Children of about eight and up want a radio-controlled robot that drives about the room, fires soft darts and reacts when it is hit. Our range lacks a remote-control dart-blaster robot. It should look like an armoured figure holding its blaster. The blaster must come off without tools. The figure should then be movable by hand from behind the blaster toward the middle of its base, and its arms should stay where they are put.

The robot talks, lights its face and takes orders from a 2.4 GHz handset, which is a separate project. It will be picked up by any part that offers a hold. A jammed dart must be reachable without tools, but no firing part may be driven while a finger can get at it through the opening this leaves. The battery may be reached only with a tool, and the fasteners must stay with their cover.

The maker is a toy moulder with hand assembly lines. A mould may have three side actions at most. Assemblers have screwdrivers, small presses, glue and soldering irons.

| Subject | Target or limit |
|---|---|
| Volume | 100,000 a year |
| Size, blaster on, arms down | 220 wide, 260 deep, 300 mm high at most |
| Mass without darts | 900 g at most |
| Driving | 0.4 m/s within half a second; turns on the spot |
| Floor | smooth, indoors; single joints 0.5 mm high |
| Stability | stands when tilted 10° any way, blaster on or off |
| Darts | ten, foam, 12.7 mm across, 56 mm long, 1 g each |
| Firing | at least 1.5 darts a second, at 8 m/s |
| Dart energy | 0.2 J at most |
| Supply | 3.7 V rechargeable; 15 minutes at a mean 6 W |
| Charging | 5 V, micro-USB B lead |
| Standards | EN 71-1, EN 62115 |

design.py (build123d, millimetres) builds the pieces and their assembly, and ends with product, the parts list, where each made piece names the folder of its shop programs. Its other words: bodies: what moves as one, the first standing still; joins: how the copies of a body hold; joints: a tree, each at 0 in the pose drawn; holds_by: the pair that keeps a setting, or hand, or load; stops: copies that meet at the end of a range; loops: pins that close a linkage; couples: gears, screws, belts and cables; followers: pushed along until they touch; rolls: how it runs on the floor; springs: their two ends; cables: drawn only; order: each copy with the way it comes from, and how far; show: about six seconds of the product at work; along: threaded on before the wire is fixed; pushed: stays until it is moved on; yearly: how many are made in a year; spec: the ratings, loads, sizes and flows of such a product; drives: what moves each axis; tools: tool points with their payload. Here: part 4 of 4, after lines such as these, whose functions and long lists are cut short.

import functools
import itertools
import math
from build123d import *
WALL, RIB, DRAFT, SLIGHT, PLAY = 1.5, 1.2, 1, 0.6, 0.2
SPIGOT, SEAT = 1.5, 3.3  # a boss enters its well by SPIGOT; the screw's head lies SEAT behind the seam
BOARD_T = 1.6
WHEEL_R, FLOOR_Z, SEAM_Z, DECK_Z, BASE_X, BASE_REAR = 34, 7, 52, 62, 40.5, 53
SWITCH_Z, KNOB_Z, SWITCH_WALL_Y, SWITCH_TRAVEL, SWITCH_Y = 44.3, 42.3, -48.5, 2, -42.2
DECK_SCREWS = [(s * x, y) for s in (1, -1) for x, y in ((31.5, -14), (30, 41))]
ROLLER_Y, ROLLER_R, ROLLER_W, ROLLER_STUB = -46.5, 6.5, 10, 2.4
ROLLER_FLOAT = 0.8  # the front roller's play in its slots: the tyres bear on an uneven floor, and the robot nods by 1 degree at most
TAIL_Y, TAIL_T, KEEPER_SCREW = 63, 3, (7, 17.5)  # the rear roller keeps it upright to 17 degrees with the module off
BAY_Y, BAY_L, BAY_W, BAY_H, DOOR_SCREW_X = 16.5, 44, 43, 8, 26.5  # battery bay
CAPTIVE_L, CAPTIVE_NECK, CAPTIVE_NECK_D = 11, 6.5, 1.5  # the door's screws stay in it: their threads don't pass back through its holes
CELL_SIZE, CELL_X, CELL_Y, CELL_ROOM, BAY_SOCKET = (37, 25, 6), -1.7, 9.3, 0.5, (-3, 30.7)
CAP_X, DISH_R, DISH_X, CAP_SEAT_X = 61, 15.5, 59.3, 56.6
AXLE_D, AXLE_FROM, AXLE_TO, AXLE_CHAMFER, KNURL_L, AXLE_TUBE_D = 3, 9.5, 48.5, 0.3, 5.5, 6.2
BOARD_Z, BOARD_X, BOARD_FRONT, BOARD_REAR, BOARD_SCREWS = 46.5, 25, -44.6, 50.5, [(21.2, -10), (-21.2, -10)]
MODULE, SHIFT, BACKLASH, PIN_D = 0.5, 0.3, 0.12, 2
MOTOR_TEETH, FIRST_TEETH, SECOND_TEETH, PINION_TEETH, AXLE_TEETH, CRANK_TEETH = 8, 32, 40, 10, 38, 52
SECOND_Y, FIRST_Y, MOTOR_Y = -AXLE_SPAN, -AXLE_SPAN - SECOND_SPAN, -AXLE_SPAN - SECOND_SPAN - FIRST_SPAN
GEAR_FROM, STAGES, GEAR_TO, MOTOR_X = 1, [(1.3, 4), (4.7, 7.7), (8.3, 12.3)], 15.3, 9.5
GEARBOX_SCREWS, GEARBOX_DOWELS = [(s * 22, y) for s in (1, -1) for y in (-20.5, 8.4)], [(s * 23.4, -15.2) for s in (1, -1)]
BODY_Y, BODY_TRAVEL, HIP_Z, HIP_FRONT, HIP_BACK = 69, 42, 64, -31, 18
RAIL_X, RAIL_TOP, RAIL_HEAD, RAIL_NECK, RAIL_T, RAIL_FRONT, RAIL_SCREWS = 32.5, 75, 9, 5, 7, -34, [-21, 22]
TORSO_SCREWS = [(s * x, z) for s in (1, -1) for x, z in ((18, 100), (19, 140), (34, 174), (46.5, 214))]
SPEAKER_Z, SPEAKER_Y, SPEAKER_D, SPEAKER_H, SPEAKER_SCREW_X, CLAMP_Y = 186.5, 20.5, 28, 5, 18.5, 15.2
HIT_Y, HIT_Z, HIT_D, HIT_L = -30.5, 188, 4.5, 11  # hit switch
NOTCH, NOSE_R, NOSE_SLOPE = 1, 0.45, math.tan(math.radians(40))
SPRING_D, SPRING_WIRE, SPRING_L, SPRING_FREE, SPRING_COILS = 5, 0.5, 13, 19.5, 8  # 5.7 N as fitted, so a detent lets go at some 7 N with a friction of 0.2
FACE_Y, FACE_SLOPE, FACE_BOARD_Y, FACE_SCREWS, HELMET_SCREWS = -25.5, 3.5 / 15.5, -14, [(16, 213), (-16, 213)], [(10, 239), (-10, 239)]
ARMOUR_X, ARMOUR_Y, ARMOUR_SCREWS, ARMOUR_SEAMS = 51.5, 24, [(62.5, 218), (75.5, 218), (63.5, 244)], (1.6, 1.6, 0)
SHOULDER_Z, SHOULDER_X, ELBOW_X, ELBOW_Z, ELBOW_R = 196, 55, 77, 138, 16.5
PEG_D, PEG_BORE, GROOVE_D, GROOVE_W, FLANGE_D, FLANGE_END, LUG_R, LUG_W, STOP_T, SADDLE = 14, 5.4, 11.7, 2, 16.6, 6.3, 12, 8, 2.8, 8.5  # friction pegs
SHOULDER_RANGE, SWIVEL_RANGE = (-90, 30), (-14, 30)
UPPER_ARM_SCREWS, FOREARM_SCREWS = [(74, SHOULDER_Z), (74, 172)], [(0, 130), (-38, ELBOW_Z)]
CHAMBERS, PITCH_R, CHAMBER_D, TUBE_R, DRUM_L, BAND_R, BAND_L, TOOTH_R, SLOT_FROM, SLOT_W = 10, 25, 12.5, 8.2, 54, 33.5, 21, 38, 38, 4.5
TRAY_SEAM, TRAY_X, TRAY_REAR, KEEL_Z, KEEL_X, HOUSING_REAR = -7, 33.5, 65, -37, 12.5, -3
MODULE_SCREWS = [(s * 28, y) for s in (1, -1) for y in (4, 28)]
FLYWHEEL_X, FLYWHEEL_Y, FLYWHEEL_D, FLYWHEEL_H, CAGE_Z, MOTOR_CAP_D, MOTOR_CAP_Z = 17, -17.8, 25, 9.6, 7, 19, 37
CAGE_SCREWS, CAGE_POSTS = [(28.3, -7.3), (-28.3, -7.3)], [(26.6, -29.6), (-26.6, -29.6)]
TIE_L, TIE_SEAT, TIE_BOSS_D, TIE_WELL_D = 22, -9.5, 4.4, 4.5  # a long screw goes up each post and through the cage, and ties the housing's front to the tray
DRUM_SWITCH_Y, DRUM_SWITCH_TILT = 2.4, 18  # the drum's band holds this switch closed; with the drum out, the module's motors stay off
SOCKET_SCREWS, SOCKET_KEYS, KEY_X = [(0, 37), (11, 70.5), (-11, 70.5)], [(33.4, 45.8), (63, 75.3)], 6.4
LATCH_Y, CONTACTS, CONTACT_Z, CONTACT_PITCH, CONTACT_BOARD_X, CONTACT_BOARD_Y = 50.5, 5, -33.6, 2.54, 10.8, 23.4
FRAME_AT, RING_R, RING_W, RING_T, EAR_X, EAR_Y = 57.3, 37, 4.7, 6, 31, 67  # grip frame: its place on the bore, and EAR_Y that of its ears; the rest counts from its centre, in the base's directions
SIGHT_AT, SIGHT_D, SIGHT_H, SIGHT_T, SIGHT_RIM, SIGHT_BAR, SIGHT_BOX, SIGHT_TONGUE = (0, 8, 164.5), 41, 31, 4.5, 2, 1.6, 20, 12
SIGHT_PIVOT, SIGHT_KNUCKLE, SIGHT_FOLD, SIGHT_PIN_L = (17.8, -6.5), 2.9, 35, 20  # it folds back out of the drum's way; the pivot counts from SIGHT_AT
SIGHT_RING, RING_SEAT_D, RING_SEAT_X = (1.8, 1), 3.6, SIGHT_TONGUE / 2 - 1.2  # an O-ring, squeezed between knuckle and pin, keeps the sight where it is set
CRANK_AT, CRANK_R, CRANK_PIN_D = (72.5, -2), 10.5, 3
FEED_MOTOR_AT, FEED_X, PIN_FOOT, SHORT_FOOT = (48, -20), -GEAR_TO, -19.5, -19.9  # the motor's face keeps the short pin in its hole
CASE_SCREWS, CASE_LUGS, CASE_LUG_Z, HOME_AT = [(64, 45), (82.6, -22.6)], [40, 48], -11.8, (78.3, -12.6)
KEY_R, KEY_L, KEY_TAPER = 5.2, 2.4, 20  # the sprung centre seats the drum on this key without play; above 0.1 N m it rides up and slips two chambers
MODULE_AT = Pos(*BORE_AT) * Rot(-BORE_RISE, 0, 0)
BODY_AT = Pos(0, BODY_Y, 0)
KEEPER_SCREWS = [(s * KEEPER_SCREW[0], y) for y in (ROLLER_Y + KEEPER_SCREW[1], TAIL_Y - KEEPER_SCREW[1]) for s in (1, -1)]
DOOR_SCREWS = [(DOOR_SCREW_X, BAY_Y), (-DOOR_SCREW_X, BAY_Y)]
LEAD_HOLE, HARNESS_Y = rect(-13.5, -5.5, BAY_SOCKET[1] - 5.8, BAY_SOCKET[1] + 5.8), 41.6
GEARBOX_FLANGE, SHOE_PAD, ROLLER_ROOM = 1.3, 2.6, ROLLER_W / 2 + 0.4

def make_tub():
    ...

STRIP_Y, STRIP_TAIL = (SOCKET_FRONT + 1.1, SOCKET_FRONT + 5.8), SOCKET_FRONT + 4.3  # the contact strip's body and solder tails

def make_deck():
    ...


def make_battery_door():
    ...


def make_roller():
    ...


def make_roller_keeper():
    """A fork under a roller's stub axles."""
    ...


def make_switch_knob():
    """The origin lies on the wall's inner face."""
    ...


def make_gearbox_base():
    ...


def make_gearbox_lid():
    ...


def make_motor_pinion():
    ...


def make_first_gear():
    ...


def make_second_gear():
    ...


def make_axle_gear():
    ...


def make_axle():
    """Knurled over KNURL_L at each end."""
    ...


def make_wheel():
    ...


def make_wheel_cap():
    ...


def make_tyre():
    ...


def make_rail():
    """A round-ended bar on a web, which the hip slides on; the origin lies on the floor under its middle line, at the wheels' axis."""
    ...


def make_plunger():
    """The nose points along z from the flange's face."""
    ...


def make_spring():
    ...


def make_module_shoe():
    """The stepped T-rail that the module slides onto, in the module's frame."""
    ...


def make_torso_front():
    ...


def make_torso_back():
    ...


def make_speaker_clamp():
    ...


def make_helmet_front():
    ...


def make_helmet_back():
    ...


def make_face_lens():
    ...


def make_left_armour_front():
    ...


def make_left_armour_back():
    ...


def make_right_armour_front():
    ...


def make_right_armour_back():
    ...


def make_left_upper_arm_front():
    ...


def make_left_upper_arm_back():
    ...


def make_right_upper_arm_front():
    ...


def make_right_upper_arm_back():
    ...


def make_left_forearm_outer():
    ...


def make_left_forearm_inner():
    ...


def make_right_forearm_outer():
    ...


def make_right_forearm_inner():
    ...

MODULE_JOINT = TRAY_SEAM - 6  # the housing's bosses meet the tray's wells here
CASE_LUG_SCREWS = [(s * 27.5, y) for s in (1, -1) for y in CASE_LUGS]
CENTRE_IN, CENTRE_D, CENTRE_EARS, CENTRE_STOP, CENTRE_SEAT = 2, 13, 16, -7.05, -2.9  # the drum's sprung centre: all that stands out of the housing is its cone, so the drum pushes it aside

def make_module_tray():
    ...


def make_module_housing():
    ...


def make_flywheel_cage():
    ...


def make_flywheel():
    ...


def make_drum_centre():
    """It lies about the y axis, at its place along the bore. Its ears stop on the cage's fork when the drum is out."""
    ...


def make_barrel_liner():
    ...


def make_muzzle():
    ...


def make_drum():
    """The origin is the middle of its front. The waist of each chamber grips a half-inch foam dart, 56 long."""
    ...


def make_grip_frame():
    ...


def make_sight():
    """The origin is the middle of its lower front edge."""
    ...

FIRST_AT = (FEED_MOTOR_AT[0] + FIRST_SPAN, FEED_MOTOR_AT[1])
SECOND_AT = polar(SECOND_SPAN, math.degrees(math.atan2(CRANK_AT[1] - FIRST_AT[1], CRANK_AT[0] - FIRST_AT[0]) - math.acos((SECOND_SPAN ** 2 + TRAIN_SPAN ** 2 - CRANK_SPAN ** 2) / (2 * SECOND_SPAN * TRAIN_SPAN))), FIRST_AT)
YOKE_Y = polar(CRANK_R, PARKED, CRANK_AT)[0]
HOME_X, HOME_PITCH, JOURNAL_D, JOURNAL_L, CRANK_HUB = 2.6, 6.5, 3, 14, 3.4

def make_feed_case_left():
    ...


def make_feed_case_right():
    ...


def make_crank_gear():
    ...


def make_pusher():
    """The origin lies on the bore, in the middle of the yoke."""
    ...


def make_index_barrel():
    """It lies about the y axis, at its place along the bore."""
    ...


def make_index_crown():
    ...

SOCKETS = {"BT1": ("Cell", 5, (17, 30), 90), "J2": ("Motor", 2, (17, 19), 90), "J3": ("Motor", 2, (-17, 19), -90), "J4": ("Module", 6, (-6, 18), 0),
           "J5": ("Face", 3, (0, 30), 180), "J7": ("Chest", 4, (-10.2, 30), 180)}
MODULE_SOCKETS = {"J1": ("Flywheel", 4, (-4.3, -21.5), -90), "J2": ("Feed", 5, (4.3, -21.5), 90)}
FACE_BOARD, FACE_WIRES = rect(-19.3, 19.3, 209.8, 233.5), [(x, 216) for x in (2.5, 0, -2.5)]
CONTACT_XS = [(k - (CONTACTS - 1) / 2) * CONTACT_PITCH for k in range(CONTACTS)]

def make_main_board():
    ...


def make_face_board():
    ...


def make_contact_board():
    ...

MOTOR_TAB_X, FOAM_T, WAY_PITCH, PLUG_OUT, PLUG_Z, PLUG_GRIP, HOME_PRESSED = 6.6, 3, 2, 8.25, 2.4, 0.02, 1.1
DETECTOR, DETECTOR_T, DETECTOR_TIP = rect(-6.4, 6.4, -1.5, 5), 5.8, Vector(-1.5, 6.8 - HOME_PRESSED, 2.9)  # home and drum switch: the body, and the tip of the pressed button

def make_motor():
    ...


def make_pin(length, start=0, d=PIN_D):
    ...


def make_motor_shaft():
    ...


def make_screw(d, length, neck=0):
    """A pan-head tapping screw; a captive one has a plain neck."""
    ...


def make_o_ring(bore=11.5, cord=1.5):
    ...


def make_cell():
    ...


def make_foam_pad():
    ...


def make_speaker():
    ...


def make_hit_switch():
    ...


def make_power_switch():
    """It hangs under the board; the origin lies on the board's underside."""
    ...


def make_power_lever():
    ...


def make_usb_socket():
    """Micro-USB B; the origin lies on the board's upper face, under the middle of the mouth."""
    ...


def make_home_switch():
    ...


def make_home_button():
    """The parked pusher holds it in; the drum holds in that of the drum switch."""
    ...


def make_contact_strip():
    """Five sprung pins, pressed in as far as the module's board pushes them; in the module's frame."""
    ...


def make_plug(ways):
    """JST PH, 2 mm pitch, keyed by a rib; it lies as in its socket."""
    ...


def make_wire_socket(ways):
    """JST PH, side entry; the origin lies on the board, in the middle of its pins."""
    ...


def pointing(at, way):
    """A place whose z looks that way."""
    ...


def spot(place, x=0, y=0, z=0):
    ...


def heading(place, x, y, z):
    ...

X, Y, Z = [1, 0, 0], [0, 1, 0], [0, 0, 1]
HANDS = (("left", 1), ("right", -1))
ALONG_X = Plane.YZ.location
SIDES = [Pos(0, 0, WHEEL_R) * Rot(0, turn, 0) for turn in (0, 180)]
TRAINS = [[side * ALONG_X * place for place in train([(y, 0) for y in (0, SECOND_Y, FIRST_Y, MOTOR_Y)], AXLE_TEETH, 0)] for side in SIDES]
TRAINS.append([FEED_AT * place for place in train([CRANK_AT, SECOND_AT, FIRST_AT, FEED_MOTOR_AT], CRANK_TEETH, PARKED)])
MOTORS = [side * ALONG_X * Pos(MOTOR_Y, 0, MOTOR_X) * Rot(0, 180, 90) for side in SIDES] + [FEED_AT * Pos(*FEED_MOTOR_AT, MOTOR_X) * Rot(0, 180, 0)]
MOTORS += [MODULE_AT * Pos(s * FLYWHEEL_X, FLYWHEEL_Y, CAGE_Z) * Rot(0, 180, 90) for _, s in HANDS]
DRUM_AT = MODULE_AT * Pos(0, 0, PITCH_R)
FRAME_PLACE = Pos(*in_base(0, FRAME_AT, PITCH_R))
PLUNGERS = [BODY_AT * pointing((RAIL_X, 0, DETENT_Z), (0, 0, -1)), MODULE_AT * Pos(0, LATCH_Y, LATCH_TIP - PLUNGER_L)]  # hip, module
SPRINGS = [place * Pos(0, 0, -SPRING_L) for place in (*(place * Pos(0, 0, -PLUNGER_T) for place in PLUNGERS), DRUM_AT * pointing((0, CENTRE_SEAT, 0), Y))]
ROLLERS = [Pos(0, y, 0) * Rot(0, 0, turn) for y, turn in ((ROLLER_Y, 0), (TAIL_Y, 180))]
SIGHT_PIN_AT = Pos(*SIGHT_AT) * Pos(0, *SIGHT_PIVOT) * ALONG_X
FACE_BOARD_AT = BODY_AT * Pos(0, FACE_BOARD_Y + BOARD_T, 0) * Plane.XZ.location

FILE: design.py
CONTACT_BOARD_AT = MODULE_AT * Pos(0, CONTACT_BOARD_Y, 0) * Plane.XZ.location
PLUGS = {(body, name): (use, ways, board * Pos(*at, BOARD_T) * Rot(0, 0, turn))
         for body, board, sockets in (("base", Pos(0, 0, BOARD_Z), SOCKETS), ("module", CONTACT_BOARD_AT, MODULE_SOCKETS)) for name, (use, ways, at, turn) in sockets.items()}
SPEAKER_AT = BODY_AT * Pos(0, SPEAKER_Y, SPEAKER_Z) * Rot(90, 0, 0) * Rot(0, 180, 0)
HIT_AT = BODY_AT * Pos(0, HIT_Y, HIT_Z) * Rot(-90, 0, 0)
HOME_PLACE = MODULE_AT * Location(Plane((HOME_X, *HOME_AT), x_dir=(0, 1, 0), z_dir=(1, 0, 0)))
DRUM_SWITCH_AT = Pos(0, 0, PITCH_R) * Rot(0, -DRUM_SWITCH_TILT, 0) * Location(Plane((0, DRUM_SWITCH_Y, 0.2 - BAND_R), x_dir=(-1, 0, 0), z_dir=Y)) * Pos(-DETECTOR_TIP)  # in the module's frame
DRUM_SWITCH_PLACE = MODULE_AT * DRUM_SWITCH_AT
CELL_AT = Pos(CELL_X, CELL_Y, FLOOR_Z)
BAY_SOCKET_AT = Pos(*BAY_SOCKET, FLOOR_Z + BAY_H) * Rot(180, 0, 0) * Rot(0, 0, 90) * Pos(0, -1.4, 0)
DOWN = (0, 0, -1)

# Screws by what they close: the size, and the place of each
SCREWS = {
    "gearbox": ("Screw", [Pos(*at, WHEEL_R + GEARBOX_FLANGE) for at in GEARBOX_SCREWS]),
    "main board": ("Screw", [Pos(*at, BOARD_Z + BOARD_T) for at in BOARD_SCREWS]),
    "deck": ("Screw", [pointing((*at, SEAM_Z - SEAT), DOWN) for at in DECK_SCREWS]),
    "rails": ("Screw", [pointing((s * RAIL_X, y, DECK_Z - WALL), DOWN) for _, s in HANDS for y in RAIL_SCREWS]),
    "torso": ("Screw", [BODY_AT * pointing((x, SEAT, z), Y) for x, z in TORSO_SCREWS]),
    "helmet": ("Screw", [BODY_AT * pointing((x, SEAT, z), Y) for x, z in HELMET_SCREWS]),
    **{f"{hand} armour": ("Screw", [BODY_AT * pointing((s * x, seam + SEAT, z), Y) for (x, z), seam in zip(ARMOUR_SCREWS, ARMOUR_SEAMS)]) for hand, s in HANDS},
    **{f"{hand} upper arm": ("Screw", [BODY_AT * pointing((s * x, SEAT, z), Y) for x, z in UPPER_ARM_SCREWS]) for hand, s in HANDS},
    **{f"{hand} forearm": ("Screw", [BODY_AT * pointing((s * (ELBOW_X - SEAT), y, z), (-s, 0, 0)) for y, z in FOREARM_SCREWS]) for hand, s in HANDS},
    "shoe": ("Screw", [MODULE_AT * pointing((*at, KEEL_Z - PLAY - SHOE_PAD), DOWN) for at in SOCKET_SCREWS]),
    "housing": ("Screw", [MODULE_AT * pointing((*at, MODULE_JOINT - SEAT), DOWN) for at in MODULE_SCREWS]),
    "feed case": ("Screw", [MODULE_AT * pointing((SEAT, *at), X) for at in CASE_SCREWS]),
    "keeper": ("Small screw", [pointing((*at, FLOOR_Z - WALL), DOWN) for at in KEEPER_SCREWS]),
    "door": ("Door screw", [pointing((*at, FLOOR_Z - WALL), DOWN) for at in DOOR_SCREWS]),
    **{f"{hand} cap": ("Small screw", [side * pointing((CAP_SEAT_X, 0, 0), X)]) for (hand, _), side in zip(HANDS, SIDES)},
    "speaker": ("Small screw", [BODY_AT * pointing((s * SPEAKER_SCREW_X, CLAMP_Y - WALL, SPEAKER_Z), (0, -1, 0)) for _, s in HANDS]),
    "face board": ("Small screw", [BODY_AT * pointing((x, FACE_BOARD_Y + BOARD_T, z), Y) for x, z in FACE_SCREWS]),
    "cage": ("Small screw", [MODULE_AT * Pos(*at, CAGE_Z) for at in CAGE_SCREWS]),
    "case lugs": ("Small screw", [MODULE_AT * Pos(*at, CASE_LUG_Z + 1.75) for at in CASE_LUG_SCREWS]),
    "grip frame": ("Small screw", [MODULE_AT * pointing((s * (EAR_X + 2.25), EAR_Y, PITCH_R), (s, 0, 0)) for _, s in HANDS]),
    "housing front": ("Long screw", [MODULE_AT * pointing((*at, TIE_SEAT), DOWN) for at in CAGE_POSTS]),
}


def screw_places(size):
    return [place for kind, places in SCREWS.values() if kind == size for place in places]


def plug_places(wanted):
    return [place for use, _, place in PLUGS.values() if use == wanted]


if __name__ == "__main__":
    second_gear_pin, second_gear, first_gear, motor_pinion, motor, motor_shaft = make_pin(36), make_second_gear(), make_first_gear(), make_motor_pinion(), make_motor(), make_motor_shaft()
    axle_gear, axle, wheel, wheel_cap, tyre = make_axle_gear(), make_axle(), make_wheel(), make_wheel_cap(), make_tyre()
    rail, plunger, spring, flywheel, o_ring, screw, small_screw = make_rail(), make_plunger(), make_spring(), make_flywheel(), make_o_ring(), make_screw(2.6, 8), make_screw(2.2, 6.5)
    roller, keeper, door_screw, long_screw = make_roller(), make_roller_keeper(), make_screw(2.2, CAPTIVE_L, CAPTIVE_NECK), make_screw(2.2, TIE_L)
    assembly = Compound(children=[
        Pos() * make_tub(),  # Tub-1
        Pos() * make_deck(),  # Deck-1
        Pos(0, BAY_Y, FLOOR_Z) * make_battery_door(),  # Battery door-1
        *[place * Pos(0, 0, ROLLER_R) * roller for place in ROLLERS],  # Roller
        *[place * Pos(0, 0, FLOOR_Z) * keeper for place in ROLLERS],  # Roller keeper
        Pos(-SWITCH_TRAVEL / 2, SWITCH_WALL_Y + WALL, KNOB_Z) * make_switch_knob(),  # Switch knob-1
        SIDES[0] * make_gearbox_base(),  # Gearbox base-1
        SIDES[0] * make_gearbox_lid(),  # Gearbox lid-1
        *[places[0] * axle_gear for places in TRAINS[:2]],  # Axle gear
        *[places[1] * second_gear for places in TRAINS],  # Second gear
        *[places[2] * first_gear for places in TRAINS],  # First gear
        *[places[3] * motor_pinion for places in TRAINS],  # Motor pinion
        *[side * ALONG_X * Pos(0, 0, AXLE_FROM) * axle for side in SIDES],  # Axle
        *[side * wheel for side in SIDES],  # Wheel
        *[side * tyre for side in SIDES],  # Tyre
        *[side * wheel_cap for side in SIDES],  # Wheel cap
        *[Pos(s * RAIL_X, 0, 0) * rail for _, s in HANDS],  # Rail
        MODULE_AT * make_module_shoe(),  # Module shoe-1
        *[place * plunger for place in PLUNGERS],  # Plunger
        *[place * spring for place in SPRINGS],  # Spring
        BODY_AT * make_torso_front(),  # Torso front-1
        BODY_AT * make_torso_back(),  # Torso back-1
        BODY_AT * Pos(0, CLAMP_Y, SPEAKER_Z) * Rot(90, 0, 0) * make_speaker_clamp(),  # Speaker clamp-1
        BODY_AT * make_helmet_front(),  # Helmet front-1
        BODY_AT * make_helmet_back(),  # Helmet back-1
        BODY_AT * make_face_lens(),  # Face lens-1
        BODY_AT * make_left_armour_front(),  # Left armour front-1
        BODY_AT * make_left_armour_back(),  # Left armour back-1
        BODY_AT * make_right_armour_front(),  # Right armour front-1
        BODY_AT * make_right_armour_back(),  # Right armour back-1
        BODY_AT * make_left_upper_arm_front(),  # Left upper arm front-1
        BODY_AT * make_left_upper_arm_back(),  # Left upper arm back-1
        BODY_AT * make_right_upper_arm_front(),  # Right upper arm front-1
        BODY_AT * make_right_upper_arm_back(),  # Right upper arm back-1
        BODY_AT * make_left_forearm_outer(),  # Left forearm outer-1
        BODY_AT * make_left_forearm_inner(),  # Left forearm inner-1
        BODY_AT * make_right_forearm_outer(),  # Right forearm outer-1
        BODY_AT * make_right_forearm_inner(),  # Right forearm inner-1
        MODULE_AT * make_module_tray(),  # Module tray-1
        MODULE_AT * make_module_housing(),  # Module housing-1
        MODULE_AT * make_flywheel_cage(),  # Flywheel cage-1
        *[MODULE_AT * Pos(s * FLYWHEEL_X, FLYWHEEL_Y) * flywheel for _, s in HANDS],  # Flywheel
        MODULE_AT * make_barrel_liner(),  # Barrel liner-1
        MODULE_AT * make_muzzle(),  # Muzzle-1
        DRUM_AT * make_drum(),  # Drum-1
        DRUM_AT * make_drum_centre(),  # Drum centre-1
        FRAME_PLACE * make_grip_frame(),  # Grip frame-1
        Pos(*SIGHT_AT) * make_sight(),  # Sight-1
        MODULE_AT * make_feed_case_left(),  # Feed case left-1
        MODULE_AT * make_feed_case_right(),  # Feed case right-1
        TRAINS[2][0] * make_crank_gear(),  # Crank gear-1
        MODULE_AT * Pos(0, YOKE_Y, 0) * make_pusher(),  # Pusher-1
        DRUM_AT * make_index_barrel(),  # Index barrel-1
        DRUM_AT * make_index_crown(),  # Index crown-1
        Pos(0, 0, BOARD_Z) * make_main_board(),  # Main board-1
        FACE_BOARD_AT * make_face_board(),  # Face board-1
        CONTACT_BOARD_AT * make_contact_board(),  # Contact board-1
        *[place * motor for place in MOTORS],  # Motor
        *[place * motor_shaft for place in MOTORS],  # Motor shaft
        SIDES[0] * ALONG_X * Pos(FIRST_Y, 0, -10) * make_pin(20),  # First gear pin-1
        *[place * second_gear_pin for place in (SIDES[0] * ALONG_X * Pos(SECOND_Y, 0, -18), MODULE_AT * ALONG_X * Pos(*SECOND_AT, PIN_FOOT))],  # Second gear pin
        MODULE_AT * ALONG_X * Pos(*FIRST_AT, SHORT_FOOT) * make_pin(14),  # Short feed pin-1
        MODULE_AT * ALONG_X * Pos(*CRANK_AT, PIN_FOOT) * make_pin(JOURNAL_L, 0, JOURNAL_D),  # Crank feed pin-1
        SIGHT_PIN_AT * Pos(0, 0, -SIGHT_PIN_L / 2) * make_pin(SIGHT_PIN_L),  # Sight pin-1
        *[BODY_AT * pointing((s * (SHOULDER_X - SADDLE), 0, SHOULDER_Z), X) * o_ring for _, s in HANDS],  # Shoulder ring
        *[BODY_AT * Pos(s * ELBOW_X, 0, ELBOW_Z + ELBOW_R - SADDLE) * o_ring for _, s in HANDS],  # Elbow ring
        SIGHT_PIN_AT * Pos(0, 0, RING_SEAT_X + SIGHT_RING[1] / 2) * make_o_ring(*SIGHT_RING),  # Sight ring-1
        CELL_AT * make_cell(),  # Cell-1
        CELL_AT * Pos(-2, 0, BAY_H) * make_foam_pad(),  # Foam pad-1
        SPEAKER_AT * make_speaker(),  # Speaker-1
        HIT_AT * make_hit_switch(),  # Hit switch-1
        Pos(0, SWITCH_Y, BOARD_Z) * make_power_switch(),  # Power switch-1
        Pos(-SWITCH_TRAVEL / 2, SWITCH_Y, BOARD_Z) * make_power_lever(),  # Power switch lever-1
        Pos(0, BOARD_REAR + 1, BOARD_Z + BOARD_T) * make_usb_socket(),  # USB socket-1
        HOME_PLACE * make_home_switch(),  # Home switch-1
        HOME_PLACE * make_home_button(),  # Home switch button-1
        DRUM_SWITCH_PLACE * make_home_switch(),  # Drum switch-1
        DRUM_SWITCH_PLACE * make_home_button(),  # Drum switch button-1
        MODULE_AT * make_contact_strip(),  # Contact strip-1
        *[place * make_wire_socket(5) for place in plug_places("Cell")],  # Cell socket
        *[place * make_wire_socket(2) for place in plug_places("Motor")],  # Motor socket
        *[place * make_wire_socket(6) for place in plug_places("Module")],  # Module socket
        *[place * make_wire_socket(3) for place in plug_places("Face")],  # Face socket
        *[place * make_wire_socket(4) for place in plug_places("Chest")],  # Chest socket
        *[place * make_wire_socket(4) for place in plug_places("Flywheel")],  # Flywheel socket
        *[place * make_wire_socket(5) for place in plug_places("Feed")],  # Feed socket
        BAY_SOCKET_AT * make_wire_socket(5),  # Bay socket-1
        *[place * make_plug(5) for place in (*plug_places("Cell"), BAY_SOCKET_AT)],  # Cell plug
        *[place * make_plug(2) for place in plug_places("Motor")],  # Motor plug
        *[place * make_plug(6) for place in plug_places("Module")],  # Module plug
        *[place * make_plug(3) for place in plug_places("Face")],  # Face plug
        *[place * make_plug(4) for place in plug_places("Chest")],  # Chest plug
        *[place * make_plug(4) for place in plug_places("Flywheel")],  # Flywheel plug
        *[place * make_plug(5) for place in plug_places("Feed")],  # Feed plug
        *[place * screw for place in screw_places("Screw")],  # Screw
        *[place * small_screw for place in screw_places("Small screw")],  # Small screw
        *[place * door_screw for place in screw_places("Door screw")],  # Door screw
        *[place * long_screw for place in screw_places("Long screw")],  # Long screw
    ])


# The product

def screws(*closing):
    """The names of the screws that close these."""
    names, counts = [], {}
    for what, (kind, places) in SCREWS.items():
        for _ in places:
            counts[kind] = counts.get(kind, 0) + 1
            names += [f"{kind}-{counts[kind]}"] * (what in closing)
    return names


def put(copies, way=None, travel=30, **more):
    return {"put": [copies] if isinstance(copies, str) else copies, **({"from": way, "travel": travel} if way else {}), **more}


def roll_in(group, y, teeth):
    """A shaft of the wheel gearbox rolls down the pinion that already lies in front of it."""
    return put(group, turn={"at": [0, y - MODULE * teeth / 2, WHEEL_R], "axis": X, "angle": 12}, path=[[0, 1, 0.2], [0, 0, 40]])


def drive_in(*closing):
    """Screws come along their own axes."""
    return [put(name, heading(place, 0, 0, 1), 12) for what in closing for name, place in zip(screws(what), SCREWS[what][1])]


def back(way):
    return [-v for v in way]


def hinge(name, on, place, axis, **more):
    return {"name": name, "type": "hinge", "on": on, "moves": name, "at": spot(place), "axis": axis, **more}


def slide(name, on, place, axis, travel, **more):
    return {"name": name, "type": "slide", "on": on, "moves": name, "at": spot(place), "axis": axis, "range": travel, **more}


def lead(colour, *runs, d=1):
    """A wire in a smooth curve through runs of (body, frame, points); the second point and the last but one only aim its ends."""
    points = [(body, Vector(spot(frame, *p))) for body, frame, run in runs for p in run]
    ends = [(b[1] - a[1]).normalized() for a, b in (points[:2], points[-2:])]
    points = [points[0], *points[2:-2], points[-1]]
    chords = [b[1] - a[1] for a, b in zip(points, points[1:])]
    ways = [ends[0], *(chord.normalized() for chord in chords[1:]), ends[1]]
    for _, (k, (a, b)) in itertools.product(range(6), list(enumerate(zip(chords, chords[1:]), 1))):
        ways[k] = ((3 * a.normalized() - ways[k - 1]) / a.length + (3 * b.normalized() - ways[k + 1]) / b.length).normalized()
    return {"d": d, "finish": f"{colour} plastic", "through": [[body, [round(v, 2) for v in p], [round(v, 3) for v in way]] for (body, p), way in zip(points, ways)]}


def from_plug(name, way, body="base"):
    """The first run of a wire, straight out of its plug."""
    _, ways, place = PLUGS[body, name]
    x = (way - (ways - 1) / 2) * WAY_PITCH
    return body, place, [(x, -PLUG_OUT, PLUG_Z), (x, -PLUG_OUT - 0.5, PLUG_Z)]


def plugged(on):
    """For each socket on that body's board: its copy, its plug's, and the way from which the plug comes."""
    uses = [use for use, _, _ in PLUGS.values()]
    return [(*(f"{use} {part}-{uses[:k].count(use) + 1}" for part in ("socket", "plug")), heading(place, 0, -1, 0)) for k, ((body, _), (use, _, place)) in enumerate(PLUGS.items()) if body == on]


BORE, UP, WORLD = heading(MODULE_AT, 0, -1, 0), heading(MODULE_AT, 0, 0, 1), Pos()
BLACK, GREY, DARK, RED, WHITE = "#262628 plastic", "#626365 plastic", "#3b3c3e plastic", "#c8161a plastic", "#e8e6dc plastic"
MOULDED = {
    ("ABS", BLACK): ["Tub", "Deck", "Battery door", "Roller keeper", "Switch knob", "Gearbox base", "Gearbox lid", "Module shoe", "Torso front", "Torso back", "Speaker clamp", "Helmet front", "Helmet back",
                     "Left armour front", "Left armour back", "Right armour front", "Right armour back"],
    ("ABS", GREY): ["Wheel", "Wheel cap", "Left upper arm front", "Left upper arm back", "Right upper arm front", "Right upper arm back", "Left forearm outer", "Left forearm inner", "Right forearm outer", "Right forearm inner",
                    "Module tray", "Module housing", "Flywheel cage", "Barrel liner"],
    ("ABS", DARK): ["Feed case left", "Feed case right"],
    ("ABS", RED): ["Muzzle", "Drum", "Grip frame", "Sight"],
    ("PC", "#1f9f9c plastic"): ["Face lens"],
    ("TPE", "black rubber"): ["Tyre"],
    ("acetal (POM)", BLACK): ["Roller", "Rail"],
    ("acetal (POM)", WHITE): ["Motor pinion", "Second gear", "Drum centre", "Flywheel", "Pusher"],
    ("PA6", WHITE): ["First gear", "Axle gear", "Crank gear", "Index barrel", "Index crown", "Plunger"],
}
MOTOR, POWER_SWITCH, HOME_SWITCH = "small brushed DC motor 130, 3.7 V, 13000 rpm, shaft end knurled", "right-angle slide switch SK-12D07, 0.5 A 50 V", "plunger detector switch 12.8 x 5.8 x 6.5, closes after 0.5 of 1.6 mm travel, 0.1 A 30 V"
BOUGHT = {  # what is ordered, material, finish, grams
    "Motor": (MOTOR, "steel", "zinc steel", 16.6),
    "Motor shaft": (MOTOR, "steel", "steel", 0.27),
    "Cell": ("lithium pouch cell 602535, 3.7 V, 0.5 Ah, 10 C, with 5 A protection board, 10k thermistor and two leads on each pole", "cell in aluminium foil", "aluminium", 10.5),
    "Foam pad": ("self-adhesive soft foam pad 24 x 18 x 3", "foam", "black", 0.1),
    "Speaker": ("mylar loudspeaker, 28 mm, 8 ohm, 0.5 W", "zinc steel", "zinc steel", 5.5),
    "Hit switch": ("spring vibration switch 4.5 x 11, 12 V 20 mA", "pvc", "black plastic", 0.3),
    "Power switch": (POWER_SWITCH, "zinc steel", "zinc steel", 0.37),
    "Power switch lever": (POWER_SWITCH, "pom", "black plastic", 0.04),
    "USB socket": ("micro-USB B socket, surface mounted, 7.5 x 5 x 2.5", "zinc steel", "zinc steel", 0.3),
    "Home switch": (HOME_SWITCH, "pbt", "black plastic", 0.5),
    "Home switch button": (HOME_SWITCH, "pbt", "red plastic", 0.01),
    "Drum switch": (HOME_SWITCH, "pbt", "black plastic", 0.5),
    "Drum switch button": (HOME_SWITCH, "pbt", "red plastic", 0.01),
    "Bay socket": ("wire-to-wire socket for JST PH, 5 ways, 2 mm pitch, 2 A a way", "nylon", "white plastic", 0.5),
    "Contact strip": ("spring-pin connector, 5 ways, 2.54 mm pitch, right angle, 3 A a way", "nylon", "brass", 0.8),
    **{f"{use} {part}": (f"JST PH {kind}, {ways} ways, 2 mm pitch, 2 A a way", "nylon", "white plastic", round(grams * ways, 2))
       for use, ways, _ in PLUGS.values() for part, kind, grams in (("socket", "side-entry socket", 0.1), ("plug", "plug", 0.06))},
}
STANDARD = {"Screw": "TAPPING 2.6x8", "Small screw": "TAPPING 2.2x6.5", "Long screw": f"TAPPING 2.2x{TIE_L}", "First gear pin": "ISO2338 2x20", "Second gear pin": "ISO2338 2x36", "Short feed pin": "ISO2338 2x14", "Crank feed pin": "ISO2338 3x14",
            "Sight pin": "ISO2338 2x20", "Shoulder ring": "ORING 11.5x1.5", "Elbow ring": "ORING 11.5x1.5", "Sight ring": "ORING 1.8x1"}
GEARED = (("left", "left wheel", "base", "Axle gear-1", AXLE_TEETH), ("right", "right wheel", "base", "Axle gear-2", AXLE_TEETH), ("feed", "crank", "module", "Crank gear-1", CRANK_TEETH))
ARMS = [(k, hand, hand.capitalize(), s) for k, (hand, s) in enumerate(HANDS, 1)]
DETENTS = (("hip plunger", "torso", "Plunger-1", NOTCH + 0.3), ("module plunger", "base", "Plunger-2", NOTCH + 0.3), ("drum centre", "module", "Drum centre-1", CENTRE_IN - HOUSING_REAR + 0.6))
DRUM_ASIDE = {"Drum centre-1": [v * (CENTRE_IN + KEY_L + 0.4) for v in BORE]}  # the drum itself pushes the cone in
MOTOR_RATED, MOTOR_STALL, MOTOR_SPEED, STAGE_EFFICIENCY, STALL_AMPS, IDLE_AMPS = 0.0007, 0.0037, 13000 * 6, 0.9, 1.9, 0.15
CELL_VOLTS, SHUNT_VOLTS, SHUNTS = 3.7, 0.2, {"left": 0.25, "right": 0.25, "feed": 0.2, "flywheels": 0.15}  # the controller limits each drive's current to SHUNT_VOLTS over its shunt


def motor_peak(drive, motors=1):
    """A motor's torque at its drive's current limit."""
    return MOTOR_STALL * (SHUNT_VOLTS / SHUNTS[drive] / motors - IDLE_AMPS) / (STALL_AMPS - IDLE_AMPS)


def geared_drive(k, name, joint, teeth):
    ratio = FIRST_TEETH / MOTOR_TEETH * SECOND_TEETH / PINION_TEETH * teeth / PINION_TEETH
    gain = ratio * STAGE_EFFICIENCY ** 3
    return {"joint": joint, "by": [f"Motor-{k}", f"Motor shaft-{k}"], "rated": round(MOTOR_RATED * gain, 3), "peak": round(motor_peak(name) * gain, 3), "speed": round(0.7 * MOTOR_SPEED / ratio, -1)}


def harness(name, way, colour, run):
    """A wire from the main board through the deck into the hip, where it swings as the upper body slides."""
    start = from_plug(name, way)
    out = spot(start[1], *start[2][0])[0]
    x = out / 2
    return lead(colour, start, ("base", WORLD, [(out, HARNESS_Y - 1, 51.5), (0.95 * out, HARNESS_Y, 54), (x, HARNESS_Y, 60), (x, HARNESS_Y, DECK_Z + 1)]), ("torso", BODY_AT, [(x, -5, 125), *run]), d=0.8)


def cell_leads(way, colour):
    """The cell's own wire to its plug in the bay, and the wire from the bay's socket to the main board."""
    x, y, top = BAY_SOCKET[0], BAY_SOCKET[1] + (way - 2) * WAY_PITCH, SOCKETS["BT1"][2][1] + (way - 2) * WAY_PITCH
    end, z, level = CELL_X + CELL_SIZE[0] / 2, FLOOR_Z + 1.4 + 1.05 * way, FLOOR_Z + BAY_H - PLUG_Z
    mouth = x + 1.4 + PLUG_OUT
    return (lead(colour, ("base", WORLD, [(end, 16, z), (end + 1, 16, z), (end + 2.7, 17.1, z), (end + 3.9, 20, z), (end + 3.6, y - 4, z + 0.5), (end - 0.5, y - 0.2, z + 1), (mouth + 1, y, level), (mouth, y, level)])),
            lead(colour, from_plug("BT1", way), ("base", WORLD, [(30.2, top, 45.5), (25, top, 33), (2, y, 27), (x - 6.5, y, 21.5), (x - 5, y, 14.4), (x - 1, y, level), (x + 0.05, y, level)])))


def module_lead(name, way, colour, run, d=1):
    """A wire from its plug on the contact board."""
    return lead(colour, from_plug(name, way, "module"), ("module", MODULE_AT, run), d=d)


def flywheel_lead(way):
    """The right motor's pair is crossed in the loom, so the two flywheels turn against each other: the red wire goes to the left motor's dotted terminal and to the right motor's plain one."""
    s, pole, z = (1, 1, -1, -1)[way], way % 2, MODULE_SOCKETS["J1"][2][1] + (1.5 - way) * WAY_PITCH
    across = [(-8, 9, z), (3, 10, z - 1.5), (8.8, 4.5, -21.5 - 1.2 * pole), (9.7, -8, -20 - pole)] if s > 0 else [(-12, 6, -22.5 - pole)]
    return module_lead("J1", way, POLES[pole], [(-16.5, 17.5, z), (-16.3, 12.5, z + 0.6 * pole), *across, *mirrored(FLYWHEEL_RUNS[pole if s > 0 else 1 - pole], s)])


def mirrored(run, s):
    return [(s * x, y, z) for x, y, z in run]


WHEEL_RUNS = [[(33, 14, 48), (37.2, 4, 44), (37.3, -14, 42), (37.1, -28, 40.6), (37.1, MOTOR_Y + 1, WHEEL_R + MOTOR_TAB_X)],
              [(34, 16, 47), (37.2, 5, 41.5), (37.3, -6, 38.5), (37.3, -18, 30.5), (37.1, -28, 27.4), (37.1, MOTOR_Y + 1, WHEEL_R - MOTOR_TAB_X)]]
FLYWHEEL_RUNS = [[(10.3, -22, -21), (10.3, -31.2, -12), (10.3, -31.7, -4), (10.3, -31.7, 7), (8.5, -31.8, 16.7), (4.9, -25.8, 26), (7.9, -23.6, 30.6), (10.5, -21.8, 33.6), (13, -18.6, 34.5), (15.7, -13.1, 35.2), (16, FLYWHEEL_Y + MOTOR_TAB_X, 33.4)],
                 [(9.1, -22, -21), (9.1, -31.2, -12), (9.1, -31.7, -4), (9.1, -31.7, 7), (7.1, -30.8, 15.7), (7, -27, 24.9), (7.4, -24.5, 31.2), (10.1, -22.6, 32.7), (16, FLYWHEEL_Y - MOTOR_TAB_X, 33.4)]]
FEED_RUNS = [[(16.5, 21, -23.5), (19, 27, -22), (22.5, 35, -20.5), (22.2, 39.5, -20), (21.9, 41.2, -20)], [(16.8, 21, -21.5), (19.5, 27, -19.8), (23.3, 35, -18.6), (23.6, 46, -18.6), (22.6, 52, -19.6), (21.9, 54.4, -20)]]
HOME_RUNS = [[(17, 21, -19.5), (19.8, 27, -17.6), (23.1, 36, -15.8), (23.2, 49, -15), (22.4, 54.6, -14.2), (19.6, 57.2, -14.1), (16, 62, -13.2), (15.5, 69, -13), (14, 75, -15.6), (9.5, HOME_AT[0], -16.5), (6.1, HOME_AT[0], -16.5)],
             [(21.9, 54.8, -20), (21.9, 55.5, -19.7), (21.3, 57.3, -17.6), (18.6, 58.4, -15.6), (14.5, 63, -14.4), (13.5, 68.5, -13.6), (12, 72.6, -14.6), (8.5, HOME_AT[0] - 5.08, -16.4), (6.1, HOME_AT[0] - 5.08, -16.5)]]
DRUM_RUNS = [(0, 0, [(16.5, 17.5, -24.8), (16.3, 12.5, -21.5), (12.5, 7.5, -17.2)]), (4, -5.08, [(16.8, 17.5, -17.2), (17.4, 10, -15.6)])]  # way, terminal, run
POLES = ("red", "black")

product = {
    "name": "Radio-controlled dart-blaster robot",
    "yearly": 100000,

    "pieces": {
        **{name: {"folder": name.lower().replace(" ", "_"), "material": material, "finish": finish} for (material, finish), names in MOULDED.items() for name in names},
        "Axle": {"folder": "axle", "material": "cold-heading steel C10C", "finish": "zinc steel"},
        "Spring": {"folder": "spring", "material": "spring steel", "finish": "steel"},
        **{name: {"folder": name.lower().replace(" ", "_"), "material": "FR4", "finish": "green"} for name in ("Main board", "Face board", "Contact board")},
        **{name: dict(zip(("bought", "material", "finish", "grams"), entry)) for name, entry in BOUGHT.items()},
        **{name: {"bought": size} for name, size in STANDARD.items()},
        "Door screw": {"bought": "captive pan-head tapping screw 2.2 x 11, neck 1.5 x 6.5", "material": "steel", "finish": "zinc steel", "grams": 0.35,
                       "threads": [{"male": True, "d": 2.2, "pitch": -0.8, "from": [0, 0, -CAPTIVE_NECK], "to": [0, 0, -CAPTIVE_L]}]},
    },
    "bodies": {
        "base": ["Tub-1"],
        **{f"{hand} wheel": [*(f"{name}-{k}" for name in ("Axle", "Axle gear", "Wheel", "Tyre", "Wheel cap")), *screws(f"{hand} cap")] for k, hand, _, _ in ARMS},
        **{f"{name} {part}": [f"{piece}-{k}" for piece in pieces] for k, (name, *_) in enumerate(GEARED, 1)
           for part, pieces in (("second gear", ["Second gear"]), ("first gear", ["First gear"]), ("rotor", ["Motor shaft", "Motor pinion"]))},
        "roller": ["Roller-1"],
        "rear roller": ["Roller-2"],
        "sight": ["Sight-1", "Sight ring-1"],
        "power switch": ["Power switch lever-1", "Switch knob-1"],
        "torso": ["Torso front-1", "Torso back-1", "Speaker-1", "Speaker clamp-1", "Hit switch-1", "Helmet front-1", "Helmet back-1", "Face lens-1", "Face board-1", "Spring-1", *screws("torso", "speaker", "helmet", "face board")],
        **{f"{hand} shoulder": [*(f"{title} {part} {half}-1" for part in ("upper arm", "armour") for half in ("front", "back")), f"Shoulder ring-{k}", f"Elbow ring-{k}", *screws(f"{hand} upper arm", f"{hand} armour")] for k, hand, title, _ in ARMS},
        **{f"{hand} forearm": [f"{title} forearm outer-1", f"{title} forearm inner-1", *screws(f"{hand} forearm")] for _, hand, title, _ in ARMS},
        "module": ["Module tray-1", "Module housing-1", "Flywheel cage-1", "Barrel liner-1", "Muzzle-1", "Grip frame-1", "Sight pin-1", "Feed case left-1", "Feed case right-1", "Contact board-1", "Home switch-1", "Drum switch-1",
                   "Motor-3", "Motor-4", "Motor-5", "Short feed pin-1", "Second gear pin-2", "Crank feed pin-1", "Spring-3", *(copy for socket, plug, _ in plugged("module") for copy in (socket, plug)), *screws("housing", "housing front", "feed case", "cage", "case lugs", "grip frame")],
        **{f"{hand} flywheel": [f"Flywheel-{k}", f"Motor shaft-{k + 3}"] for k, hand, _, _ in ARMS},
        "crank": ["Crank gear-1"],
        "pusher": ["Pusher-1"],
        "drum": ["Drum-1", "Index barrel-1", "Index crown-1"],  # the drum also slides forward off the barrel's key and lifts out past the folded sight, and it slips on the key when it is turned by hand
        "home switch": ["Home switch button-1"],
        "drum switch": ["Drum switch button-1"],
        **{name: [copy] for name, _, copy, _ in DETENTS},
    },
    "joins": [
        *([f"Motor pinion-{k}", f"Motor shaft-{k}", "press"] for k in (1, 2, 3)),
        *([f"Flywheel-{k}", f"Motor shaft-{k + 3}", "press"] for k in (1, 2)),
        *([f"{hub}-{k}", f"Axle-{k}", "press"] for k in (1, 2) for hub in ("Axle gear", "Wheel")),
        *([pin, "Feed case right-1", "press"] for pin in ("Short feed pin-1", "Second gear pin-2", "Crank feed pin-1")),
        ["Home switch-1", "Feed case left-1", "glue"], ["Drum switch-1", "Module tray-1", "glue"], ["Hit switch-1", "Torso front-1", "glue"], ["Foam pad-1", "Tub-1", "glue"], ["Bay socket-1", "Tub-1", "glue"], ["Power switch-1", "Main board-1", "solder"], ["USB socket-1", "Main board-1", "solder"],
        ["Sight pin-1", "Grip frame-1", "press"], *([f"Tyre-{k}", f"Wheel-{k}", "press"] for k in (1, 2)),  # the tyres are stretched on
        ["Cell plug-2", "Bay socket-1", "press"],  # here and below, plugs hold by their friction locks and pull out again
        *(join for body, board in (("base", "Main board-1"), ("module", "Contact board-1")) for socket, plug, _ in plugged(body) for join in ([socket, board, "solder"], [plug, socket, "press"])),
    ],
    "joints": [
        *(hinge(f"{hand} wheel", "base", SIDES[0], X) for hand, _ in HANDS),
        {"name": "roller", "type": "turn-slide", "on": "base", "moves": "roller", "at": [0, ROLLER_Y, ROLLER_R], "axis": Z, "about": X, "range": [0, ROLLER_FLOAT], "holds_by": "load"},
        hinge("rear roller", "base", Pos(0, TAIL_Y, ROLLER_R), X),
        hinge("sight", "module", SIGHT_PIN_AT, back(X), range=[0, SIGHT_FOLD], holds_by=["Sight ring-1", "Sight pin-1"]),
        slide("power switch", "base", Pos(0, SWITCH_Y, SWITCH_Z), X, [0, SWITCH_TRAVEL], holds_by=["Power switch lever-1", "Power switch-1"]),
        slide("module", "base", MODULE_AT * Pos(0, LATCH_Y, KEEL_Z), BORE, [0, 42], comes_out=True, holds_by=["Plunger-2", "Feed case left-1"]),
        slide("torso", "base", Pos(0, BODY_Y, RAIL_TOP), back(Y), [0, BODY_TRAVEL], after={"module": 42}, holds_by=["Plunger-1", "Rail-1"]),
        *(hinge(f"{hand} shoulder", "torso", BODY_AT * Pos(s * SHOULDER_X, 0, SHOULDER_Z), X, range=list(SHOULDER_RANGE), after={f"{hand} forearm": 20}, holds_by=[f"Shoulder ring-{k}", "Torso front-1"]) for k, hand, _, s in ARMS),
        *(hinge(f"{hand} forearm", f"{hand} shoulder", BODY_AT * Pos(s * ELBOW_X, 0, ELBOW_Z), [0, 0, s], range=list(SWIVEL_RANGE), holds_by=[f"Elbow ring-{k}", f"{title} forearm outer-1"]) for k, hand, title, s in ARMS),
        *(hinge(f"{hand} flywheel", "module", MODULE_AT * Pos(s * FLYWHEEL_X, FLYWHEEL_Y), [s * v for v in UP]) for hand, s in HANDS),
        hinge("crank", "module", TRAINS[2][0], X),
        slide("pusher", "module", MODULE_AT * Pos(0, YOKE_Y, 0), BORE, [round(YOKE_Y - CRANK_AT[0] + s * CRANK_R, 2) for s in (-1, 1)]),
        hinge("drum", "module", DRUM_AT, BORE),
        *(slide(name, "module", place * Pos(DETECTOR_TIP), heading(place, 0, -1, 0), [-HOME_PRESSED, 1.6 - HOME_PRESSED]) for name, place in (("home switch", HOME_PLACE), ("drum switch", DRUM_SWITCH_PLACE))),
        *(hinge(f"{name} {part}", on, place, X) for (name, _, on, _, _), places in zip(GEARED, TRAINS) for part, place in zip(("second gear", "first gear", "rotor"), places[1:])),
        *(slide(name, on, place, heading(place, 0, 0, -1), [0, travel]) for (name, on, _, travel), place in zip(DETENTS, SPRINGS)),
    ],
    "stops": [
        {"joint": "torso", "at": 0, "between": ["Torso front-1", "Rail-1"]}, {"joint": "torso", "at": BODY_TRAVEL, "between": ["Torso back-1", "Rail-1"]},
        {"joint": "module", "at": 0, "between": ["Module tray-1", "Module shoe-1"]},
        *({"joint": "sight", "at": end, "between": ["Sight-1", "Grip frame-1"]} for end in (0, SIGHT_FOLD)),
        *({"joint": f"{hand} shoulder", "at": end, "between": [f"{title} upper arm {half}-1", f"Torso {half}-1"]} for _, hand, title, _ in ARMS for end, half in zip(SHOULDER_RANGE, ("front", "back"))),
        *({"joint": f"{hand} forearm", "at": end, "between": [f"{title} upper arm back-1", f"{title} forearm {half}-1"]} for _, hand, title, _ in ARMS for end, half in zip(SWIVEL_RANGE, ("inner", "outer"))),
    ],
    "loops": [{"between": ["pusher", "crank"], "type": "slot", "at": spot(TRAINS[2][0], CRANK_R, 0, GEAR_TO - 1.5), "axis": X, "along": UP}],
    "couples": [couple for k, (name, joint, _, last, teeth) in enumerate(GEARED, 1) for couple in (
        {"follows": f"{name} second gear", "drive": joint, "ratio": -teeth / PINION_TEETH, "between": [f"Second gear-{k}", last]},
        {"follows": f"{name} first gear", "drive": f"{name} second gear", "ratio": -SECOND_TEETH / PINION_TEETH, "between": [f"First gear-{k}", f"Second gear-{k}"]},
        {"follows": f"{name} rotor", "drive": f"{name} first gear", "ratio": -FIRST_TEETH / MOTOR_TEETH, "between": [f"Motor pinion-{k}", f"First gear-{k}"]})],
    "followers": [
        {"joint": "drum", "between": ["Index barrel-1", "Pusher-1"], "pushed": True},
        {"joint": "drum", "between": ["Index crown-1", "Pusher-1"], "pushed": True},
        {"joint": "home switch", "between": ["Home switch button-1", "Pusher-1"], "toward": -1},
        {"joint": "drum switch", "between": ["Drum switch button-1", "Drum-1"], "toward": -1},
        {"joint": "hip plunger", "between": ["Plunger-1", "Rail-1"], "toward": -1},
        {"joint": "module plunger", "between": ["Plunger-2", "Feed case left-1"], "toward": -1},
        {"joint": "drum centre", "between": ["Drum centre-1", "Drum-1"], "toward": -1},
    ],
    "springs": [{"copy": f"Spring-{k}", "from": [on, spot(place)], "to": [name, spot(place, z=SPRING_L)]} for k, ((name, on, _, _), place) in enumerate(zip(DETENTS, SPRINGS), 1)],
    "rolls": {"along": back(Y), "wheels": [["left wheel", "Tyre-1"], ["right wheel", "Tyre-2"], ["roller.turn", "Roller-1"], ["rear roller", "Roller-2"]]},
    "drives": [
        *(geared_drive(k, name, joint, teeth) for k, (name, joint, _, _, teeth) in enumerate(GEARED, 1)),
        *({"joint": f"{hand} flywheel", "by": [f"Motor-{k + 3}", f"Motor shaft-{k + 3}"], "rated": MOTOR_RATED, "peak": round(motor_peak("flywheels", 2), 4), "speed": MOTOR_SPEED} for k, hand, _, _ in ARMS),
    ],
    "tools": [{"on": "Drum-1", "at": spot(DRUM_AT, y=DRUM_L / 2), "payload_kg": 0.01}],  # ten foam darts
    # Rails: CELL, 3.7 V from the cell (5 A), through two 2 A ways a pole in each plug, a 4 A polyfuse and an AON6411 that the slide switch works, gives VSYS: 3.9 A with all four drives at their limits.
    # A second P-FET, a diode and 100 uF feed the controller, and a regulator gives the radio 2.8 V; VBUS, 5 V from USB, charges at 0.24 A. The slide switch cuts all drives.
    # The controller reads a shunt in each drive and shortens its pulses at the limit, under the motors' stall current of 1.9 A. Wheels: a MOSFET bridge each, 0.8 A, plugs J2 and J3. Feed: a bridge too, which also brakes and runs back after a stall, 1 A.
    # Both flywheels: half a bridge, which also brakes in pulses, 1.33 A, cut after a second at the limit. Feed and flywheels each have their own two ways of J4 (2 A), the sprung pins (3 A) and the contact board's plugs;
    # the fifth way takes the home switch (0.05 mA) and the module's resistor, both through the drum switch, to the input SENSE; while that is open, the controller keeps feed and flywheels off. While the feed runs back, its black wire is live: SENSE then counts only between pulses, when both wires lie at ground, and 10k guards the input. The sixth way of J4 is empty: it keys the plug against the cell's.
    # Face lamps (two outputs): J5; hit switch (input HIT): ways 1 and 2 of J7; speaker (AO3400A): ways 3 and 4 of J7.
    "cables": [
        *(wire for k, colour in enumerate(("red", "black", "white", "black", "red")) for wire in cell_leads(k, colour)),
        *(lead(colour, from_plug(name, k if s > 0 else 1 - k), ("base", WORLD, mirrored(run, s))) for name, s in (("J2", 1), ("J3", -1)) for k, (colour, run) in enumerate(zip(POLES, WHEEL_RUNS))),
        *(lead(colour, from_plug("J4", k), ("base", WORLD, [(0.8 * x - 9, -5, 54), (0.7 * x - 10, -22, 55.5), (0.9 * x - 4, -31.5, 58), (x - 0.3, -34.8, 65.5)]), ("base", MODULE_AT, [(x, STRIP_TAIL, KEEL_Z - PLAY - drop) for drop in (3, 2)]))
          for k, (colour, x) in enumerate(zip(("red", "black", "white", "blue", "yellow"), CONTACT_XS))),
        *(harness("J7", 2 + k, colour, [(-2.5 - 2 * k, 2, 160), (x, 11.5, 176.3), (x, SPEAKER_Y - 4.5, SPEAKER_Z - 8.9), (x, SPEAKER_Y - 3.7, SPEAKER_Z - 8.9)]) for k, (colour, x) in enumerate(zip(POLES, (1.35, -1.35)))),
        *(harness("J7", k, colour, [(x - 4.5, -6, 165), (x, -10, 186.3), (x, HIT_Y + HIT_L + 3.8, HIT_Z), (x, HIT_Y + HIT_L + 3, HIT_Z)]) for k, (colour, x) in enumerate((("blue", 1), ("black", -1)))),
        *(harness("J5", k, colour, [(x, -1, 180), (x, -3, 203), (x, -5.5, 212.8), (x, -11.4, z), (x, FACE_BOARD_Y + BOARD_T, z)]) for k, (colour, (x, z)) in enumerate(zip(("white", "red", "yellow"), FACE_WIRES))),
        *(flywheel_lead(way) for way in range(4)),
        *(module_lead("J2", way, colour, run) for way, (colour, run) in enumerate(zip(POLES, FEED_RUNS), 1)),
        module_lead("J2", 3, "white", HOME_RUNS[0], 0.8), lead("black", ("module", MODULE_AT, HOME_RUNS[1]), d=0.8),  # the home switch returns through the feed motor's black wire
        *(lead("blue", from_plug("J2", way, "module"), ("module", MODULE_AT, run), ("module", DRUM_SWITCH_PLACE, [(x, -3.9, z) for z in (4.5, 3.5)]), d=0.8) for way, x, run in DRUM_RUNS),
    ],
    "order": [
        *({"group": f"motor {k}", "steps": [put([f"Motor-{k}", f"Motor shaft-{k}"]), put(f"Motor pinion-{k}", heading(MOTORS[k - 1], 0, 0, 1), 12)]} for k in (1, 2, 3)),
        *({"group": f"axle {k}", "steps": [put(f"Axle-{k}"), put(f"Axle gear-{k}", [-s, 0, 0], 12), put(f"Wheel-{k}", [s, 0, 0], 12)]} for k, _, _, s in ARMS),  # pressed on the bench, each down to the floor of its bore
        *({"group": f"{name.lower()} shaft", "steps": [put(f"{name} gear pin-1"), *(put(f"{name} gear-{k}", [s, 0, 0], 20) for k, _, _, s in ARMS)]} for name in ("First", "Second")),
        {"group": "contact board", "steps": [put("Contact board-1"), put([socket for socket, _, _ in plugged("module")], BORE, 10)]},
        {"group": "main board", "steps": [put("Main board-1"), put(["Power switch-1", "Power switch lever-1"], back(Z), 10), put("USB socket-1", Z, 10), put([socket for socket, _, _ in plugged("base")], Z, 10)]},
        {"group": "head", "steps": [put("Helmet front-1"), put("Face lens-1", Y), put("Face board-1", Y), *drive_in("face board"), put("Helmet back-1", Y), *drive_in("helmet")]},
        *({"group": f"{hand} arm", "steps": [
            put(f"{title} upper arm front-1"), put(f"{title} upper arm back-1", Y), *drive_in(f"{hand} upper arm"), put(f"Shoulder ring-{k}", [-s, 0, 0], 10), put(f"Elbow ring-{k}", back(Z), 10),
            put(f"{title} forearm outer-1", [s, 0, 0]), put(f"{title} forearm inner-1", [-s, 0, 0]), *drive_in(f"{hand} forearm")]} for k, hand, title, s in ARMS),
        {"group": "back", "steps": [put("Torso back-1"), put("Speaker-1", back(Y)), put("Speaker clamp-1", back(Y)), *drive_in("speaker")]},
        *({"group": name, "steps": [put(copy), put(f"Spring-{k}", heading(place, 0, 0, -1), 20)]} for k, ((name, _, copy, _), place) in enumerate(zip(DETENTS, SPRINGS), 1)),
        {"group": "upper body", "steps": [
            put("Torso front-1"), put("Hit switch-1", Y, 40), put("@hip plunger", Y), put(["Rail-1", "Rail-2"], Y, 125, aside={"Plunger-1": [0, 0, DETENTS[0][3]]}), put("@head", Y, 40), *(put(f"@{hand} arm", Y, 90) for hand, _ in HANDS),
            put("@back", Y, 40), *drive_in("torso"),
            *(step for _, hand, title, _ in ARMS for step in (put(f"{title} armour front-1", back(Y)), put(f"{title} armour back-1", Y), *drive_in(f"{hand} armour")))]},
        {"group": "shoe", "steps": [put("Module shoe-1"), put("Contact strip-1", back(UP), 10)]},
        {"group": "top", "steps": [put("Deck-1"), put("@module plunger", UP), put("@shoe", UP), *drive_in("shoe"), put("@upper body", Z), *drive_in("rails")]},
        {"group": "indexer", "steps": [put("Index barrel-1"), put("Pusher-1", back(UP), 10), put("Index crown-1", back(BORE), 12)]},
        {"group": "feed cover", "steps": [put("Feed case left-1"), put(["Home switch-1", "Home switch button-1"], back(X), 15)]},
        {"group": "feed", "steps": [
            put("Feed case right-1"), put(["Short feed pin-1", "Second gear pin-2", "Crank feed pin-1"], X), *(put(part, X) for part in ("First gear-3", "Second gear-3", "Crank gear-1", "@motor 3", "@indexer", "@feed cover")), *drive_in("feed case")]},
        {"group": "cage", "steps": [put("Flywheel cage-1"), *(step for k in (1, 2) for step in (put([f"Motor-{k + 3}", f"Motor shaft-{k + 3}"], UP), put(f"Flywheel-{k}", back(UP), 12)))]},
        {"group": "barrel", "steps": [put("Muzzle-1"), put("Barrel liner-1", back(BORE), 40)]},
        {"group": "sight", "steps": [put("Sight-1"), put("Sight ring-1", X, 5)]},
        {"group": "grips", "steps": [put("Grip frame-1"), put("@sight", path=[[0, 4, 0], [0, 0, 20]]), put("Sight pin-1", X, 25)]},
        {"group": "module", "steps": [
            put("Module tray-1"), put("@contact board", UP), put(["Drum switch-1", "Drum switch button-1"], UP), put("@feed", UP), *drive_in("case lugs"), put("@barrel", UP), put("@cage", UP), *drive_in("cage"), put("@drum centre", UP),
            *(put(plug, way, 6) for _, plug, way in plugged("module")), put("Module housing-1", UP, 55), *drive_in("housing", "housing front"),
            put("Drum-1", path=[[v * (KEY_L + 0.2) for v in BORE], [v * 105 for v in UP]], aside=DRUM_ASIDE), put("@grips", Y, 60), *drive_in("grip frame")]},
        put("Tub-1"), put(["Roller-1", "Roller-2"], back(Z)), put(["Roller keeper-1", "Roller keeper-2"], back(Z)), *drive_in("keeper"), put(["Bay socket-1", "Foam pad-1"], back(Z)),
        put("Gearbox base-1", Z), put("@motor 1", Z), put("@motor 2", Z), roll_in("@first shaft", FIRST_Y, FIRST_TEETH), roll_in("@second shaft", SECOND_Y, SECOND_TEETH),
        roll_in("@axle 1", 0, AXLE_TEETH), roll_in("@axle 2", 0, AXLE_TEETH), put("Gearbox lid-1", Z), *drive_in("gearbox"),
        put("Switch knob-1", path=[[0, 5.5, 0], [0, 0, 20]]), put("@main board", Z), *drive_in("main board"),
        *(put(plug, way, 6) for _, plug, way in plugged("base")),
        put("@top", Z), *drive_in("deck"), put("Cell-1", back(Z)), put("Cell plug-2", X, 6), put("Battery door-1", back(Z)), *drive_in("door"),
        *(step for k, hand, _, s in ARMS for step in (*(put(f"{part}-{k}", [s, 0, 0]) for part in ("Tyre", "Wheel cap")), *drive_in(f"{hand} cap"))),
        put("@module", BORE, 60, aside={"Plunger-2": [-v * DETENTS[1][3] for v in UP]}),
    ],
    "show": [
        {"light": True, "move": {"left forearm": 25, "right forearm": 25}, "seconds": 0.6},
        {"move": {"left shoulder": -80, "right shoulder": -45}, "seconds": 1},
        {"move": {"left shoulder": 0, "right shoulder": 0}, "seconds": 0.8},
        {"move": {"roll": 150, "left forearm": 0, "right forearm": 0}, "seconds": 1.5},
        {"move": {"left flywheel": 3600, "right flywheel": 3600, "crank": 1080}, "seconds": 2.5, "steady": True},
        {"move": {"roll": 0}, "seconds": 1},
    ],
    "spec": {"size": [200, 230, 264], "grams": 800, "volts": CELL_VOLTS, "watts": 6},
}
